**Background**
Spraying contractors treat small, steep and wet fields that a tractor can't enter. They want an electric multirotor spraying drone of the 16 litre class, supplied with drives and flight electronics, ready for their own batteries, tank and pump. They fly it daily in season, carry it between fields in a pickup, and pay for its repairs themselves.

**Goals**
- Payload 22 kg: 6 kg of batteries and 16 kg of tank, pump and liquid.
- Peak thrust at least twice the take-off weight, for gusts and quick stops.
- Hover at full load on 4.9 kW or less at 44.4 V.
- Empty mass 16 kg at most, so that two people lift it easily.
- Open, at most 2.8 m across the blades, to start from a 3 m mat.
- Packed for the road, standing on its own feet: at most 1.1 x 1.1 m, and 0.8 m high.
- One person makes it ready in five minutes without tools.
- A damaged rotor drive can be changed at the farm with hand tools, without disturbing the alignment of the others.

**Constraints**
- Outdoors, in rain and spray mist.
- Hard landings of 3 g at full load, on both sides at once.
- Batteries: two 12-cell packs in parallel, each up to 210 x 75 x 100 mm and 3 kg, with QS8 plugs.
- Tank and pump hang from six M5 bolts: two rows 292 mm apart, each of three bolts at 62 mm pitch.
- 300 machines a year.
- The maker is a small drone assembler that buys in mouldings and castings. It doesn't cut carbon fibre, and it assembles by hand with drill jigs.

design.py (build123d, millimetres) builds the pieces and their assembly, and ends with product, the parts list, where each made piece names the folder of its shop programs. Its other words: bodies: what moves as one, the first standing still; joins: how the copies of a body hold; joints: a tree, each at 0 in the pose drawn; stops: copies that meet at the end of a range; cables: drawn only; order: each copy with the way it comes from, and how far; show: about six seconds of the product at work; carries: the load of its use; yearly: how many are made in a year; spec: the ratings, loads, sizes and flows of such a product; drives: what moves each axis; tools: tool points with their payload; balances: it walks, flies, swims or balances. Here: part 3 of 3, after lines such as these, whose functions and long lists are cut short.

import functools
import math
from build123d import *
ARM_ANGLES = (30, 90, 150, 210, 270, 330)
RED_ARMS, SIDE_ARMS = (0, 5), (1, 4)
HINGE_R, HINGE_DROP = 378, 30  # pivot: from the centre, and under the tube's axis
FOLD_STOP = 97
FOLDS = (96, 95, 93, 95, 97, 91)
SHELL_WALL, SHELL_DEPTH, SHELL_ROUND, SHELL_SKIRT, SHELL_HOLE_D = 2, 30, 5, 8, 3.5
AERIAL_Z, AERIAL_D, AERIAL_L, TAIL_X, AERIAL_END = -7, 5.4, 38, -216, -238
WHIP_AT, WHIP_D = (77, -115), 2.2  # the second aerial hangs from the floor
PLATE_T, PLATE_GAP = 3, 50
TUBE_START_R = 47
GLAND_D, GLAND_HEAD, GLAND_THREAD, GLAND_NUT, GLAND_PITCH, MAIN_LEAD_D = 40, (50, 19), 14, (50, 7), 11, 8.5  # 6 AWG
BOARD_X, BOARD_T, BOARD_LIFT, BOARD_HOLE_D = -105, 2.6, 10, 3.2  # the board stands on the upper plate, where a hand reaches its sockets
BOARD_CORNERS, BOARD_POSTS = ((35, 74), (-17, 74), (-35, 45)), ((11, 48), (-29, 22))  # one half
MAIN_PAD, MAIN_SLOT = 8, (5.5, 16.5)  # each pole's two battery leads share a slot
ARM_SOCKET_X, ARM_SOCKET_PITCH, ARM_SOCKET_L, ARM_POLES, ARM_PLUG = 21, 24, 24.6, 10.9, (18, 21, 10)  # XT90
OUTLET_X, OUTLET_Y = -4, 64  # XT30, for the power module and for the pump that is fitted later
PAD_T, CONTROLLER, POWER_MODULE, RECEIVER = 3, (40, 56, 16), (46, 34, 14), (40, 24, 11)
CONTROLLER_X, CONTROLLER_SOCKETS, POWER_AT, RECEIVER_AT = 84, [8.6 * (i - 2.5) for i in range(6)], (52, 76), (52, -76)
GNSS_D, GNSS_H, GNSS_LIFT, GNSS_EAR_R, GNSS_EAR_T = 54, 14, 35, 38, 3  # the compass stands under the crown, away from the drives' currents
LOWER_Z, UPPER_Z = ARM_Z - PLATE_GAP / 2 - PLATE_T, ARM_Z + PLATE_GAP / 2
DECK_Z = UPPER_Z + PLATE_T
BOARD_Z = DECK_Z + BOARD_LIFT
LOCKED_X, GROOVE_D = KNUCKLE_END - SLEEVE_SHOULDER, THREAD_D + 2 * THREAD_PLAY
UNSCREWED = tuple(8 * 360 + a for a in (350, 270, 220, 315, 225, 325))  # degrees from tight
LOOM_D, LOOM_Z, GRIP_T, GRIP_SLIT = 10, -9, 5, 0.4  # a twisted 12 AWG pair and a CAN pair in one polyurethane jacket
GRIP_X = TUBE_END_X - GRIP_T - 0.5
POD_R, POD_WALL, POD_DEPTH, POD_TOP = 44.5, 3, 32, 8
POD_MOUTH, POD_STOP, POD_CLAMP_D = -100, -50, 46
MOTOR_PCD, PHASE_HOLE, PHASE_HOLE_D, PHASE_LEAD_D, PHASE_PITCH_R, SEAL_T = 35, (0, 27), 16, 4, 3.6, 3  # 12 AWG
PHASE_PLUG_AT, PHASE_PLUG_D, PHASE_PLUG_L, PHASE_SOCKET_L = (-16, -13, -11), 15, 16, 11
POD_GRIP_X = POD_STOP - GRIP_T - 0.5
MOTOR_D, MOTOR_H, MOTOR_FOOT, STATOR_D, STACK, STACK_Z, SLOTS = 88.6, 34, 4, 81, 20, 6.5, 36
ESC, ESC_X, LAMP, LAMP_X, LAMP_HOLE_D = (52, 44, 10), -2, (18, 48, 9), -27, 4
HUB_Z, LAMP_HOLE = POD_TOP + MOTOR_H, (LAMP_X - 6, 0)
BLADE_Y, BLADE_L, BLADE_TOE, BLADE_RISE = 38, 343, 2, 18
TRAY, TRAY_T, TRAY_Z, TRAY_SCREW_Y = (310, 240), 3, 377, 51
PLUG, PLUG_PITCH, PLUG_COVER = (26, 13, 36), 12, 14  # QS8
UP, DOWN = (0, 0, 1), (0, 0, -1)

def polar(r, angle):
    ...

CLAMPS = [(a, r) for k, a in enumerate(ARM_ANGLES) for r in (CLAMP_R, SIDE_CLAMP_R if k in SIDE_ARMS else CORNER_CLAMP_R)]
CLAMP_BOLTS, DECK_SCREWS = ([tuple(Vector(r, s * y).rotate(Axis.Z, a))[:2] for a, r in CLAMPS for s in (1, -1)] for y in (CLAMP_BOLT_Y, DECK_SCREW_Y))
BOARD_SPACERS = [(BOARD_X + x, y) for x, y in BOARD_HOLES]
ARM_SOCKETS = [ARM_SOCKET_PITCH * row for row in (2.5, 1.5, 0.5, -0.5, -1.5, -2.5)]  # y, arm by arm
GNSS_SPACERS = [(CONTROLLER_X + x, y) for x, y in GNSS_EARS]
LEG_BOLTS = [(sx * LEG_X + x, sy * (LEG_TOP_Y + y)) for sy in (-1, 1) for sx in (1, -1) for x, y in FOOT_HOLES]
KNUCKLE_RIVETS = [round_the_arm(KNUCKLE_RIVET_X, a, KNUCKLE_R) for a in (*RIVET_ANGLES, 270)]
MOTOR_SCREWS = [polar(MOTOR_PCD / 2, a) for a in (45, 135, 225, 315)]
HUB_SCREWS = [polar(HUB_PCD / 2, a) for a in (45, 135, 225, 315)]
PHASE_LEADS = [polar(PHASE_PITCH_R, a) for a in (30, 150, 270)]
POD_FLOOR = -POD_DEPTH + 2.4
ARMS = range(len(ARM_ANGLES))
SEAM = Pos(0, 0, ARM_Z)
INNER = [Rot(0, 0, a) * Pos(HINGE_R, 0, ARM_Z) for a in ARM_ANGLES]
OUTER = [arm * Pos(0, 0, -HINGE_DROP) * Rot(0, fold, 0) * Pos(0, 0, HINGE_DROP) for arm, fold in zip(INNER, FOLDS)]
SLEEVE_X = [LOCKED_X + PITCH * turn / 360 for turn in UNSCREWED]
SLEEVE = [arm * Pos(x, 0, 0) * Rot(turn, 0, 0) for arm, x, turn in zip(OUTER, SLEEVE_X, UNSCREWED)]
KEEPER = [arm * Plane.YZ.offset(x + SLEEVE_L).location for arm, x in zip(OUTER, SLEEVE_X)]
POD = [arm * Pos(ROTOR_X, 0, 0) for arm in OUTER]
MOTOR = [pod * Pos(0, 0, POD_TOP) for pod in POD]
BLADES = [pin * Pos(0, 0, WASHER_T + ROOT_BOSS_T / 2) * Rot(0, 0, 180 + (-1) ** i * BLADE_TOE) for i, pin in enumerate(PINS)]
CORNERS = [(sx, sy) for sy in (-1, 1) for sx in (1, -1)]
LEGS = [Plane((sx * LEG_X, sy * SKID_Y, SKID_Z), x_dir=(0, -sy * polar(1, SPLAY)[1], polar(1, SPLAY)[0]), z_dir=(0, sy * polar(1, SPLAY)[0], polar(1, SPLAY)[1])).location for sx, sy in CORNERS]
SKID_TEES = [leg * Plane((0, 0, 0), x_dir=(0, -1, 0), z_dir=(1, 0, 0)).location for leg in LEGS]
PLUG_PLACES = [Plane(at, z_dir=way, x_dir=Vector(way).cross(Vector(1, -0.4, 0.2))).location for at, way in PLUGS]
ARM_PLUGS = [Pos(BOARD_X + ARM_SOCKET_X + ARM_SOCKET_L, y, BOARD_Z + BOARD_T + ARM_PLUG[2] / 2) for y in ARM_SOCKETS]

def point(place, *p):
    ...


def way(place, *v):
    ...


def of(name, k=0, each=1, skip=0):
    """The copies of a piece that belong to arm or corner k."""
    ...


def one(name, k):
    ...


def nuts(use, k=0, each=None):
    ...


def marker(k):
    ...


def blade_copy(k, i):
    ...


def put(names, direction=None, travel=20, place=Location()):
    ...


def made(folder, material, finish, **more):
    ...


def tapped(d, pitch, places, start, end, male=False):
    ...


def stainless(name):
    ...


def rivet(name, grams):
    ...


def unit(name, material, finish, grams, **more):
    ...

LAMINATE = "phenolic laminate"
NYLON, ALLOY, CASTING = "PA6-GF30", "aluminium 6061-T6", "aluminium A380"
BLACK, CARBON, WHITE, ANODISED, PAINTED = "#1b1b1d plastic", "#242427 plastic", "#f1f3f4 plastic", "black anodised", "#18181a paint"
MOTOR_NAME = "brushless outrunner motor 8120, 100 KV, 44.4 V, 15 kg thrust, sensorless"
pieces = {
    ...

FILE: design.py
    "Anticlockwise blade": made("anticlockwise_blade", NYLON, CARBON),
    "Clockwise blade": made("clockwise_blade", NYLON, CARBON),
    "Leg": made("leg", ALLOY, ANODISED),
    "Skid": made("skid", ALLOY, ANODISED),
    "Tray rail": made("tray_rail", ALLOY, ANODISED),
    "Leg socket": made("leg_socket", NYLON, BLACK),

    "Rail tee": made("rail_tee", NYLON, BLACK),
    "Skid tee": made("skid_tee", NYLON, BLACK),
    "Skid cushion": made("skid_cushion", "foam", "#1d1d1f foam"),
    "Front cap": made("skid_cap", "rubber EPDM", "#d8352c rubber"),
    "Rear cap": made("skid_cap", "rubber EPDM", "black rubber"),
    "Battery tray": made("battery_tray", LAMINATE, CARBON),
    "Battery stop": made("battery_stop", NYLON, BLACK),
    "Motor foot": unit(MOTOR_NAME, "aluminium 7075", ANODISED, 64, threads=tapped(4, 0.7, MOTOR_SCREWS, 0, 8)),
    "Motor stator": unit(MOTOR_NAME, "copper on silicon steel", "copper", 350),
    "Motor bearing": unit(MOTOR_NAME, "bearing steel", "steel", 11),
    "Motor bell": unit(MOTOR_NAME, "aluminium, steel and NdFeB", ANODISED, 195, threads=tapped(3, 0.5, HUB_SCREWS, MOTOR_H, MOTOR_H - 5)),
    "Nose marker": unit("red self-adhesive PVC film, 200 x 130 x 0.3", "PVC", "#c4141a plastic", 10, flexible=True),
    "Stub aerial": unit("2.4 GHz stub aerial with coaxial lead", "TPE", "black rubber", 2),
    "Speed controller": unit("potted field-oriented speed controller, 12S, 80 A, reports its current by CAN, with 1 m loom", "epoxy and aluminium", "dark grey plastic", 85),
    "Navigation lamp": unit("sealed LED navigation lamp with its own driver, 12 to 60 V, 1 W", "PC", "clear", 9),
    "Flight controller": unit("flight controller with gyros, accelerometers and barometer, 5 V 3 W", "aluminium", "grey anodised", 60),
    "Power module": unit("power module, 60 V in, 5 V 3 A out, with voltage sensing", "aluminium", "grey anodised", 42),
    "Radio receiver": unit("2.4 GHz radio receiver, 5 V, two aerials", "ABS", "black plastic", 14),
    "Satellite receiver": unit("satellite receiver with compass, 5 V", "ABS", "black plastic", 38),
    "Battery plug": unit("QS8 plug, two 8 mm poles, 110 A lasting, 300 A for a minute, with lead cover", "PA66", "#f2a81d plastic", 26),
    "Arm fuse": unit("surface-mounted fuse, 80 A, 75 V DC", "ceramic and copper", WHITE, 1.5),
    "Arm plug": unit("XT90 plug, 45 A lasting, 90 A for a minute, with lead cover", "PA66", "#f2a81d plastic", 8),
    "Phase plug": unit("keyed three-pole plug, 4 mm contacts, 45 A lasting, 90 A for a minute", "PA66", "black plastic", 7),
    "Battery gland": unit("split cable gland M40 x 1.5 for four leads of 8.5, IP66, with lock nut", "pa6", "black plastic", 32, threads=tapped(GLAND_D, 1.5, [(0, 0)], 0, -GLAND_THREAD, True)),
    "Gland nut": unit("lock nut M40 x 1.5 for a cable gland", "pa6", "black plastic", 7, threads=tapped(GLAND_D, 1.5, [(0, 0)], 0, GLAND_NUT[1])),
    "Deck grommet": unit("rubber grommet for a 40 mm hole, 40 x 32, 3 mm panel", "rubber", "black rubber", 6.5, flexible=True),
    **{f"{place} tape": unit("self-adhesive closed-cell EPDM foam tape 5 x 3, cut to length", "foam", "#1d1d1f foam", 0.4, flexible=True) for place in ("Nose", "Front", "Rear", "Tail")},
    "Fold buffer": unit("self-adhesive polyurethane buffer pad 20 x 12 x 8, 90 Shore A", "TPU", "black rubber", 2.3),
    "Pivot bush": unit("flanged plain bush 6 x 8 x 10, flange 12, plastic", "filled pa6 with solid lubricant", "black plastic", 0.41),
    "Lock spring": unit("gap-type wave spring 48 x 54 x 0.5, free height 3.6, 90 N at 1.8", "stainless spring steel 301", "stainless steel", 2.1, flexible=True),
    "Foot nut": unit("flange nut M4 with nylon insert, flange 10", "stainless steel A2", "stainless steel", 1.6, threads=tapped(4, 0.7, [(0, 0)], 0, 5.8)),
    "Compass spacer": unit("aluminium round spacer M3 x 35, threaded, outside 6", "aluminium", "red anodised", 2, threads=tapped(3, 0.5, [(0, 0)], 0, GNSS_LIFT)),
    "Spacer post": unit("aluminium round spacer M3 x 50, threaded, outside 6", "aluminium", "red anodised", 2.9, threads=tapped(3, 0.5, [(0, 0)], 0, PLATE_GAP)),
    "Board spacer": unit("aluminium round spacer M3 x 10, threaded, outside 6", "aluminium", "plain aluminium", 0.6, threads=tapped(3, 0.5, [(0, 0)], 0, BOARD_LIFT)),
    "Pivot bolt": unit("shoulder screw 6 x 40, M5, ISO 7379", "stainless steel A2", "stainless steel", 12.6, threads=tapped(5, 0.8, [(0, 0)], -42.4, -49.5, True)),
    "Socket rivet": rivet("blind rivet 4 x 12, dome, stainless steel, grip 6.5 to 8.5", 1.6),
    "Ring rivet": rivet("blind rivet 4 x 16, dome, stainless steel, grip 8.5 to 12", 1.9),
    "Knuckle rivet": rivet("blind rivet 3.2 x 10, countersunk, stainless steel, grip 5 to 7", 0.8),
    "Leg rivet": rivet("blind rivet 4 x 8, dome, aluminium, grip 3 to 5", 0.8),
    "Skid rivet": rivet("blind rivet 4 x 10, dome, aluminium, grip 5 to 6.5", 0.85),
    "Canopy screw": stainless("TAPPING 2.9x9.5"),
    "Sleeve screw": stainless("TAPPING 2.9x9.5"),
    "Clamp bolt, thread lock": stainless("ISO4762 M4x20"),
    "Deck screw, thread lock": stainless("ISO4762 M4x10"),
    "Saddle screw, thread lock": stainless("ISO7380 M4x14"),
    "Ring bolt": stainless("ISO4762 M4x60"),
    "Rail bolt": stainless("ISO7380 M4x25"),
    "Tray screw": stainless("ISO10642 M4x25"),
    "Leg bolt": stainless("ISO7380 M4x35"),
    "Peg screw, thread lock": stainless("ISO7380 M4x8"),
    "Root dowel": stainless("ISO2338 4x10"),
    "Frame screw": stainless("ISO7380 M4x14"),
    "Post screw, nylon patch": stainless("ISO7380 M3x10"),
    "Spacer screw, nylon patch": stainless("ISO7380 M3x8"),
    "Board screw, thread lock": stainless("ISO7380 M3x6"),
    "Pod screw, thread lock": stainless("ISO4762 M4x14"),
    "Motor screw, thread lock": stainless("ISO4762 M4x10"),
    "Hub screw, thread lock": stainless("ISO4762 M3x8"),
    "Blade screw, thread lock": stainless("ISO4762 M5x16"),
    "Lock nut": stainless("ISO10511 M4"),
    "Pivot nut": stainless("ISO7040 M5"),
    "Blade washer": {"bought": "NYLON M10", "finish": "black plastic"},
    "Wave washer": unit("wave spring washer 10.5 x 17 x 0.25, free height 1.4, 90 N at 0.6", "stainless spring steel 301", "stainless steel", 0.3, flexible=True),
}


def locked(k):
    """The sleeve screwed onto the socket's thread, up to the knuckle's end."""
    return {f"lock {k + 1}.turn": UNSCREWED[k], f"lock {k + 1}.slide": SLEEVE_X[k] - LOCKED_X}


def unkept(k):
    """The keeper drawn off the blades' tips and turned under the arm."""
    return {f"keeper {k + 1}.slide": SLEEVE_X[k] - LOCKED_X, f"keeper {k + 1}.turn": 180}


bodies, joints, stops, drives, joins = {"frame": []}, [], [], [], []
for k in ARMS:
    n, socket, knuckle, yoke = k + 1, one("Hinge socket", k), one("Hinge knuckle", k), one("Hub yoke", k)
    pod_grip = one("Lead grip", len(ARMS) + k)
    straight = {f"fold {n}": FOLDS[k]} | locked(k) | unkept(k)
    bodies |= {
        f"arm {n}": [knuckle, one("Outer tube", k), *marker(k), *of("Knuckle rivet", k, 4), *of("Pivot bush", k, 2), *of("Peg screw, thread lock", k, 2), *of("Pod screw, thread lock", k, 5), *of("Motor screw, thread lock", k, 4), *of("Motor bearing", k, 2),
                     *(one(name, k) for name in ("Motor mount", "Controller cup", "Pod gasket", "Phase seal", "Phase plug", "Speed controller", "Navigation lamp", "Motor foot", "Motor stator")), pod_grip],
        f"sleeve {n}": [one("Sleeve cap", k), one("Sleeve base", k), one("Lock spring", k), *of("Sleeve screw", k, 6)],
        f"keeper {n}": [one("Blade keeper", k)],
        f"rotor {n}": [one("Motor bell", k), yoke, one("Hub bar", k), *of("Hub screw, thread lock", k, 4), *of("Blade washer", k, 2), *of("Wave washer", k, 2), *of("Blade screw, thread lock", k, 2)],
        f"blade {n}a": [blade_copy(k, 0)],
        f"blade {n}b": [blade_copy(k, 1)],
    }
    joints += [
        {"name": f"fold {n}", "type": "hinge", "on": "frame", "moves": f"arm {n}", "at": point(INNER[k], 0, 0, -HINGE_DROP), "axis": way(INNER[k], 0, -1, 0),
         "range": [FOLDS[k] - FOLD_STOP, FOLDS[k]], "holds_by": [of("Pivot bush", k, 2)[0], socket]},  # the drag of the bushes' flanges steadies the hanging arm; the raised arm is held by the hand, then by its sleeve
        {"name": f"lock {n}", "type": "turn-slide", "on": f"arm {n}", "moves": f"sleeve {n}", "at": point(SLEEVE[k], 0, 0, 0), "axis": way(OUTER[k], -1, 0, 0),
         "range": [0, SLEEVE_X[k] - LOCKED_X], "holds_by": "hand"},  # slides free on the tube, then screws three turns onto the socket, whose self-locking thread holds it
        {"name": f"keeper {n}", "type": "turn-slide", "on": f"arm {n}", "moves": f"keeper {n}", "at": point(KEEPER[k], 0, 0, 0), "axis": way(OUTER[k], -1, 0, 0),
         "range": [0, SLEEVE_X[k] - LOCKED_X], "after": locked(k) | {f"keeper {n}.slide": SLEEVE_X[k] - LOCKED_X}, "holds_by": [one("Blade keeper", k), one("Outer tube", k)]},
        {"name": f"rotor {n}", "type": "hinge", "on": f"arm {n}", "moves": f"rotor {n}", "at": point(MOTOR[k], 0, 0, 0), "axis": way(POD[k], 0, 0, -1 if k % 2 else 1),
         "after": straight | {f"blade {n}{c}": 90 + BLADE_TOE for c in "ab"}},
    ]
    for i, c in enumerate("ab"):
        joints.append({"name": f"blade {n}{c}", "type": "hinge", "on": f"rotor {n}", "moves": f"blade {n}{c}", "at": point(BLADES[2 * k + i], 0, 0, 0), "axis": way(POD[k], 0, 0, 1 if i else -1),
                       "range": [0, 180 + 2 * BLADE_TOE], "after": straight, "holds_by": [of("Wave washer", k, 2)[i], blade_copy(k, i)]})
        stops += [{"joint": f"blade {n}{c}", "at": at, "between": [blade_copy(k, i), yoke]} for at in (0, 180 + 2 * BLADE_TOE)]
    stops += [{"joint": f"fold {n}", "at": at, "between": [knuckle, other]} for at, other in ((FOLDS[k] - FOLD_STOP, one("Fold buffer", k)), (FOLDS[k], one("Inner tube", k)))]
    drives.append({"joint": f"rotor {n}", "by": [one("Motor stator", k), one("Motor bell", k)], "rated": 3, "peak": 6, "speed": 26640, "brake": False})  # direct drive; 4,440 rpm unloaded
    inner, cup = one("Inner tube", k), one("Controller cup", k)
    joins += [[one("Socket bush", k), inner, "glue"], [one("Socket bush", k), socket, "glue"], [knuckle, one("Outer tube", k), "glue"], [one("Speed controller", k), cup, "glue"], [one("Navigation lamp", k), cup, "glue"],
              [one("Motor mount", k), one("Outer tube", k), "clamp"], [cup, one("Outer tube", k), "clamp"], *([half, inner, "clamp"] for half in of("Clamp saddle", k, 2) + of("Clamp cap", k, 2)),
              [one("Arm collar", k), inner, "press"], [one("Lead grip", k), inner, "press"], [pod_grip, one("Outer tube", k), "press"], [one("Phase seal", k), one("Motor mount", k), "press"],
              *([name, one("Outer tube", k), "glue"] for name in marker(k)), [one("Fold buffer", k), socket, "glue"], [one("Lock spring", k), one("Sleeve base", k), "snap"], *([name, knuckle, "press"] for name in of("Pivot bush", k, 2)),
              [one("Root dowel", k), one("Clamp saddle", 2 * k), "press"], [one("Root dowel", len(ARMS) + k), one("Clamp cap", 2 * k), "press"]]
for k in range(len(CORNERS)):
    skid = one("Skid", k // 2)
    joins += [[one("Skid cushion", k), skid, "press"], [one("Rear cap" if k % 2 else "Front cap", k // 2), skid, "press"], [one("Canopy block", k), "Canopy-1", "glue"]]
joins += [[name, "Upper plate-1", "glue"] for name in ("Damping pad-1", "Power module-1", "Radio receiver-1")]  # these and the flight controller stick on mounting tape
TAPES = ["Nose tape-1", *of("Front tape", 0, 2), *of("Rear tape", 0, 2), "Tail tape-1"]
joins += [["Flight controller-1", "Damping pad-1", "glue"], *([name, "Lower shell-1", "glue"] for name in ("Stub aerial-1", "Lower plate-1", *TAPES))]
joins += [[name, "Upper plate-1", "snap"] for name in of("Deck grommet", 0, 2)]
joins += [[name, "Distribution board-1", "glue"] for name in of("Arm fuse", 0, len(ARMS))]  # soldered


def inner_arm_steps(k):
    at = INNER[k]
    return [put(one("Inner tube", k)), put(one("Arm collar", k), (1, 0, 0), 260, at), put(one("Socket bush", k), (1, 0, 0), 35, at), put(one("Hinge socket", k), (1, 0, 0), 36, at),
            put([of("Socket rivet", k, 3)[0], one("Ring bolt", k)], (0, 1, 0), 65, at), put([of("Socket rivet", k, 3)[1], one("Ring rivet", k)], UP, 16, at),
            put([of("Socket rivet", k, 3)[2], *nuts("ring", k, 1)], (0, -1, 0), 16, at), put(one("Fold buffer", k), DOWN, 18, at)]


def outer_arm_steps(k):
    """The loom is drawn through both tubes from the cup, plugs first; the slit grips then go round it."""
    at, pegs = OUTER[k], of("Peg screw, thread lock", k, 2)
    motor = [one("Motor foot", k), one("Motor stator", k), *of("Motor bearing", k, 2), one("Motor bell", k)]
    return [
        {"group": f"drive {k + 1}", "steps": [put(one("Motor mount", k)), put(one("Phase seal", k), DOWN, 10, at), put(motor, UP, 20, at), put(of("Motor screw, thread lock", k, 4), DOWN, 16, at)]},
        {"group": f"cup {k + 1}", "steps": [put(one("Controller cup", k)), put(one("Speed controller", k), UP, 32, at), put(one("Navigation lamp", k), DOWN, 10, at), put(one("Pod gasket", k), UP, 10, at)]},
        {"group": f"lock sleeve {k + 1}", "steps": [put(one("Sleeve base", k)), put(one("Sleeve cap", k), UP, 35, SLEEVE[k]), put(of("Sleeve screw", k, 6), UP, 14, SLEEVE[k]),
                                                   put(one("Lock spring", k), (-1, 0, 0), 50, SLEEVE[k])]},
        {"group": f"outer arm {k + 1}", "steps": [
            put(one("Outer tube", k)), *({"put": [name], "in_place": "wound"} for name in marker(k)),
            put(one("Hinge knuckle", k), (-1, 0, 0), 70, at), *(put(name, (0, s, 0), 25, at) for name, s in zip(of("Pivot bush", k, 2), (1, -1))),
            *(put(name, tuple(-v for v in hole[1]), 12, at) for name, hole in zip(of("Knuckle rivet", k, 4), KNUCKLE_RIVETS)),
            put(f"@lock sleeve {k + 1}", (1, 0, 0), 360, at), put(one("Lead grip", len(ARMS) + k), (1, 0, 0), 10, at),
            put(f"@cup {k + 1}", DOWN, 25, at), put(pegs[1], DOWN, 12, at), put(one("Phase plug", k), (1, 0, 0), 10, at),
            put(f"@drive {k + 1}", UP, 25, at), put(pegs[0], UP, 12, at), put(of("Pod screw, thread lock", k, 5), DOWN, 35, at),
            put(one("Hub yoke", k), UP, 10, at), put([*of("Hub screw, thread lock", k, 4), *of("Blade washer", k, 2)], UP, 20, at),
            put([blade_copy(k, 0), blade_copy(k, 1)], UP, 25, at), put(of("Wave washer", k, 2), UP, 10, at), put(one("Hub bar", k), UP, 10, at), put(of("Blade screw, thread lock", k, 2), UP, 20, at),
            {"put": [one("Blade keeper", k)], "path": [[v * d for v in way(at, *w)] for w, d in (((-1, 0, 0), 45), (UP, 50))],
             "aside": {name: [50 * v for v in way(at, -1, 0, 0)] for name in bodies[f"sleeve {k + 1}"]}}]},
        put(one("Lead grip", k), (1, 0, 0), 24, INNER[k]), put(f"@outer arm {k + 1}", (1, 0, -0.15), 75, INNER[k]),
        put(one("Pivot bolt", k), (0, 1, 0), 52, INNER[k]), put(one("Pivot nut", k), (0, -1, 0), 10, INNER[k]),
    ]


order = [put("Battery tray-1"), put(of("Battery stop", 0, 2), UP), put(of("Frame screw", 0, 4, len(LEG_BOLTS)), UP), put(of("Tray rail", 0, 2), DOWN), put(of("Tray screw", 0, 4), UP, 28), put(nuts("stop") + nuts("tray"), DOWN, 10)]
for k, (sx, sy) in enumerate(CORNERS):
    order += [put(one("Rail tee", k), (0, sy, 0), 35), put(one("Rail bolt", k), (-sy, 0, 0), 28), put(nuts("rail", k, 1), (sy, 0, 0), 10), put(one("Leg", k), (-1, 0, 0), 240, LEGS[k]),
              put(one("Leg socket", k), (1, 0, 0), 45, LEGS[k]), put(one("Skid tee", k), (-1, 0, 0), 36, LEGS[k]), put([one("Leg rivet", k), *of("Leg bolt", k, 2)], UP, 38, LEGS[k]),
              put(nuts("leg", k, 2), DOWN, 12, LEGS[k])]
for k in range(2):
    order += [put(one("Skid", k), (1, 0, 0), 440), put(of("Skid rivet", k, 2), (0, 1, 0), 12, SKID_TEES[2 * k])]
order += [put(of("Skid cushion", 0, 4)[::2], (1, 0, 0), 215), put(of("Skid cushion", 0, 4)[1::2], (-1, 0, 0), 215), put(of("Front cap", 0, 2), (1, 0, 0), 24), put(of("Rear cap", 0, 2), (-1, 0, 0), 24),
          {"group": "deck", "steps": [put("Lower plate-1"), put("Lower shell-1", DOWN, 35), put("Stub aerial-1", (1, 0, 0), 32), put(of("Spacer post", 0, 4), UP), put(of("Post screw, nylon patch", 0, 4), DOWN, 12),
                                      put(of("Clamp saddle", 0, len(CLAMPS)), UP, 30), put(of("Root dowel", 0, len(ARMS)), UP, 30), put(of("Saddle screw, thread lock", 0, len(CLAMP_BOLTS)), DOWN, 16),
                                      put("Battery gland-1", DOWN), put("Gland nut-1", UP)]},
          put("@deck", UP, 30), put(of("Frame screw", 0, len(LEG_BOLTS)), UP), put(of("Foot nut", 0, len(LEG_BOLTS)), DOWN, 55), put(TAPES, UP, 10)]
for k in ARMS:
    order += [{"group": f"inner arm {k + 1}", "steps": inner_arm_steps(k)}, put(f"@inner arm {k + 1}", UP, 40)]
for k in ARMS:
    order += [{"group": f"pinned cap {k + 1}", "steps": [put(one("Clamp cap", 2 * k)), put(one("Root dowel", len(ARMS) + k), UP)]}, put(f"@pinned cap {k + 1}", UP, 30)]
order += [put(of("Clamp cap", 0, len(CLAMPS))[1::2], UP, 30), put(of("Clamp bolt, thread lock", 0, len(CLAMP_BOLTS)), UP, 36)]
for k in ARMS:
    order += outer_arm_steps(k)
# The looms' plugs are passed up through the middle grommet as the upper plate goes on. The board comes with its battery leads soldered in; their plugs go down through grommet and opened gland.
SPACERS = [*of("Board spacer", 0, len(BOARD_SPACERS)), *of("Compass spacer", 0, len(GNSS_SPACERS))]
order += [{"group": "top", "steps": [put("Upper plate-1"), put([*of("Deck grommet", 0, 2), *SPACERS], UP, 8), put(of("Spacer screw, nylon patch", 0, len(SPACERS)), DOWN, 12)]}, put("@top", UP),
          put([*of("Deck screw, thread lock", 0, len(DECK_SCREWS)), *of("Post screw, nylon patch", 1, 4)], UP, 14),
          {"group": "board", "steps": [put("Distribution board-1"), put(of("Arm fuse", 0, len(ARMS)), UP)]}, put("@board", UP),
          put(["Damping pad-1", "Power module-1", "Radio receiver-1"], UP), put(["Flight controller-1", *of("Board screw, thread lock", 0, len(BOARD_SPACERS))], UP, 40),
          put(of("Arm plug", 0, len(ARMS)), (1, 0, 0), 12), put("Satellite receiver-1", UP), put(of("Spacer screw, nylon patch", 0, len(GNSS_SPACERS), len(SPACERS)), UP, 12),
          put(of("Battery plug", 0, 2)[0], (-1, -0.3, 0.3), 40), put(of("Battery plug", 0, 2)[1], (-1, 0, 0.3), 40)]
order += [{"group": "cover", "steps": [put("Canopy-1"), put(of("Canopy block", 0, 4), DOWN, 15)]}, put("@cover", UP, 70), put(of("Canopy screw", 0, 4), DOWN, 25)]


def run(body, place, *stations):
    """Cable points (position, direction) in a frame."""
    return [[body, point(place, *p), way(place, *d)] for p, d in stations]


DECK, SOCKET_Z = Pos(0, 0, DECK_Z), PAD_T + CONTROLLER[2] / 2
FORE, AFT, LOOM_START = (1, 0, 0), (-1, 0, 0), TUBE_START_R + 10 - HINGE_R
RED, DARK = "red silicone rubber", "black silicone rubber"


def loom(k):
    """From the arm's root through both grips to its controller. It crosses the hinge in an arc of R35; in the straight arm the 34 mm that this takes snake in the outer tube."""
    arm = f"arm {k + 1}"
    return {"d": LOOM_D, "finish": "black rubber", "through": [
        *run("frame", INNER[k], *(((x, 0, LOOM_Z), FORE) for x in (LOOM_START, GRIP_X - 20, GRIP_X + GRIP_T + 6))),
        *run(arm, OUTER[k], ((16, 0, -3), FORE), ((120, 0, LOOM_Z), FORE)),
        *run(arm, POD[k], ((POD_GRIP_X - 20, 0, LOOM_Z), FORE), ((POD_STOP, 0, LOOM_Z), FORE), ((ESC_X - ESC[0] / 2 + 6, 0, POD_FLOOR + ESC[2]), (1, 0, -0.8)))]}


def loom_tails(k):
    """Out of the jacket and up through the middle grommet: plus and minus to the arm's plug, and the CAN pair to the flight controller."""
    angle, row, tails = ARM_ANGLES[k], ARM_SOCKETS[k], []
    twist = 1 if abs(row) > ARM_SOCKET_PITCH else -1  # the longer pairs are twisted once, so that their fields cancel at the compass

    def rising(y, z, x_up, y_up):
        return [*run("frame", INNER[k], ((LOOM_START, y, LOOM_Z + z), AFT), ((32 - HINGE_R, y, LOOM_Z + z), AFT)), *run("frame", DECK, ((x_up, y_up, -14), UP), ((x_up, y_up, 2), UP))]

    for s, finish in ((1, DARK), (-1, RED)):  # an XT90's chamfered side is minus
        (x, y), (u, v) = polar(11.5, angle + 11 * s * twist), polar(1, math.copysign(185, row) - 1.5 * row)
        tails.append({"d": 4, "finish": finish, "through": [*rising(2.1 * s * twist, -1.2, x, y), *run("frame", DECK, ((x + 15 * u, y + 15 * v, 18.6 + math.copysign(1 + twist, row * s)), (u, v, 0))),
                                                            *run("frame", ARM_PLUGS[k], ((ARM_PLUG[0], s * ARM_POLES / 2, 0), AFT))]})
    (x, y), socket = polar(5, angle), CONTROLLER_SOCKETS[(3, 5, 4, 1, 0, 2)[k]]
    return [*tails, {"d": 3, "finish": "white plastic", "through": [*rising(0, 2.4, x, y), *run("frame", DECK, ((x + 20, y * 1.4, 23 - x / 2), FORE), ((CONTROLLER_X - CONTROLLER[0] / 2 + 2, socket, SOCKET_Z), FORE))]}]


def phase_lead(k, dx, dy):
    """From the stator round the cup to its plug; the 70 mm let the halves of the pod be held apart for plugging."""
    (x, y), (plug_x, plug_y, z), heading, bend = PHASE_HOLE, PHASE_PLUG_AT, -35, 15.6
    ahead, left = Vector(*polar(1, heading)), Vector(*polar(1, heading + 90))
    rise, out = Vector(dx, dy).dot(ahead), Vector(dx, dy).dot(left)
    level = Vector(x, y, z + rise) + ahead * bend
    r = (level.Y - plug_y) / (1 + left.Y)
    round_the_cup = [(tuple(level - left * r + Vector(*polar(r + out, a + 90))), (*polar(1, a), 0)) for a in (heading, -110, -180)]
    return {"d": PHASE_LEAD_D, "finish": DARK, "through": run(f"arm {k + 1}", POD[k], ((x + dx, y + dy + 1, POD_TOP + STACK_Z + 1), (0, -0.2, -1)), ((x + dx, y + dy, z + bend), DOWN), *round_the_cup,
                                                               ((plug_x + PHASE_PLUG_L, plug_y - out, z + rise), AFT))}


def main_lead(sx, sy):
    """From a battery plug through gland and grommet to the underside of the board."""
    x, y = BOARD_X + sx * GLAND_PITCH / 2, sy * GLAND_PITCH / 2
    return {"d": MAIN_LEAD_D, "finish": RED if sx > 0 else DARK, "through": [
        *run("frame", PLUG_PLACES[sy > 0], *(((sx * PLUG_PITCH / 2, 0, z), DOWN) for z in (PLUG_COVER, 0))),
        *run("frame", Location(), ((x - 3, y - 56, 484 - y), (0, 0.9, 1)), ((x, y, LOWER_Z - GLAND_HEAD[1]), UP), ((x, y, LOWER_Z + GLAND_THREAD), UP), ((BOARD_X + sx * MAIN_PAD, y, BOARD_Z), UP))]}


# Rail 44.4 V (50.4 V full): two 12S packs in parallel, through the QS8 plugs and 6 AWG leads to the distribution board.
# Hover takes 110 A, or 55 A a plug; all six rotors at full thrust take 372 A, or 186 A a plug, which plugs, leads and board bear.
# The packs, which aren't fitted, carry the anti-spark sockets. Pulling the plugs cuts all drives; as on any multirotor, no main fuse lies in their way.
# Each rotor: an 80 A fuse and an XT90 socket on the board, and the 12 AWG pair of the arm's loom to its 80 A speed controller (18 A in hover, 62 A at full thrust),
# which feeds the stator by a plug and three 12 AWG phase leads, and passes the rail on to the lamp's own driver.
# The loom's CAN pair brings the throttle from the flight controller, and takes the drive's current back to it.
# Rail 5 V, 3 A: fused feed from the board to the power module, then to the flight controller, which feeds the radio and satellite receivers.
# The board's second fused outlet is left free for the pump.
cables = [main_lead(sx, sy) for sx, sy in CORNERS]
for k in ARMS:
    cables += [loom(k), *loom_tails(k), *(phase_lead(k, dx, dy) for dx, dy in PHASE_LEADS)]
    for y, finish in ((0.8, "red plastic"), (-0.8, "black plastic")):
        cables.append({"d": 1.3, "finish": finish, "through": run(f"arm {k + 1}", POD[k], ((ESC_X - ESC[0] / 2, y, POD_FLOOR + 5), AFT), ((LAMP_HOLE[0], y, POD_FLOOR), DOWN), ((LAMP_HOLE[0], y, -POD_DEPTH), DOWN))})
FRONT_SOCKET_X = CONTROLLER_X + CONTROLLER[0] / 2 - 2
cables += [
    {"d": 3, "finish": "black plastic", "through": run("frame", DECK, ((BOARD_X + OUTLET_X, BOARD_CORNERS[0][1] + 4, BOARD_LIFT + BOARD_T + 2.5), (0, 1, 0)), ((-90, 96, 12), FORE),
                                                       ((POWER_AT[0] - POWER_MODULE[0] / 2 + 2, POWER_AT[1], POWER_MODULE[2] / 2), FORE))},
    *({"d": d, "finish": "black plastic", "through": run("frame", DECK, ((x + size[0] / 2 - 2, y, size[2] / 2), FORE), ((126, 0.6 * y, 9), (0, -y, 0)), ((FRONT_SOCKET_X, socket, SOCKET_Z), AFT))}
      for d, (x, y), size, socket in ((3, POWER_AT, POWER_MODULE, CONTROLLER_SOCKETS[-1]), (2.2, RECEIVER_AT, RECEIVER, CONTROLLER_SOCKETS[0]))),
    {"d": 3, "finish": "black plastic", "through": run("frame", DECK, ((CONTROLLER_X + 23.7, CONTROLLER_SOCKETS[-2], GNSS_LIFT + 4), FORE), ((122, CONTROLLER_SOCKETS[-2], 25), DOWN),
                                                       ((FRONT_SOCKET_X, CONTROLLER_SOCKETS[-2], SOCKET_Z), AFT))},
    {"d": WHIP_D, "finish": "black plastic", "through": [*run("frame", DECK, ((RECEIVER_AT[0] - RECEIVER[0] / 2 + 2, RECEIVER_AT[1], RECEIVER[2] / 2), AFT), ((-90, -88, 7), AFT), ((-150, -58, 7), (-0.7, 1, -0.1))),
                                                         *run("frame", SEAM, ((AERIAL_END + AERIAL_L, 0, AERIAL_Z), AFT))]},  # to the stub aerial
    {"d": WHIP_D, "finish": "black plastic", "through": [*run("frame", DECK, ((RECEIVER_AT[0] + 14, RECEIVER_AT[1] - RECEIVER[1] / 2, 5.5), (0, -1, 0)), ((WHIP_AT[0] - 4, WHIP_AT[1] + 11, 5), (0.4, -1, -0.2))),
                                                         *run("frame", SEAM, ((*WHIP_AT, 16), DOWN), ((*WHIP_AT, -SHELL_DEPTH - 2), DOWN), ((82, -108, -101), (0, 0.05, -1)))]},  # whip aerial
]

unfolded = {f"fold {k + 1}": FOLDS[k] for k in ARMS}
product = {
    "name": "Six-rotor agricultural spraying drone",
    "yearly": 300,
    "pieces": pieces,
    "bodies": bodies,
    "joins": joins,
    "joints": joints,
    "stops": stops,
    "drives": drives,
    "balances": True,
    "tools": [{"on": "Battery tray-1", "at": [0, 0, TRAY_Z], "payload_kg": 22}],  # batteries, tank, pump and liquid
    "carries": [{"on": ["Battery tray-1"], "newtons": 216}],
    "cables": cables,
    "order": order,
    "show": [
        {"move": unfolded, "seconds": 1.4},
        {"move": {name: value for k in ARMS for name, value in locked(k).items()}, "seconds": 0.9},
        *({"move": dict(list(unkept(k).items())[i] for k in ARMS), "seconds": 0.4} for i in (0, 1)),
        {"move": {f"blade {k + 1}{c}": 90 + BLADE_TOE for k in ARMS for c in "ab"}, "seconds": 1},
        {"move": {f"rotor {k + 1}": 1800 for k in ARMS}, "seconds": 2.5, "steady": True},
    ],
    "spec": {
        "grams": 14200,
        "volts": 44.4,
        "watts": 4900,
        "use": "vehicle, outdoor, wet",
        "loads": [{"on": one("Motor mount", k), "newtons": 147, "way": way(POD[k], *UP), "at": point(MOTOR[k], 0, 0, 0)} for k in (0, SIDE_ARMS[0])],  # full thrust
    },
}
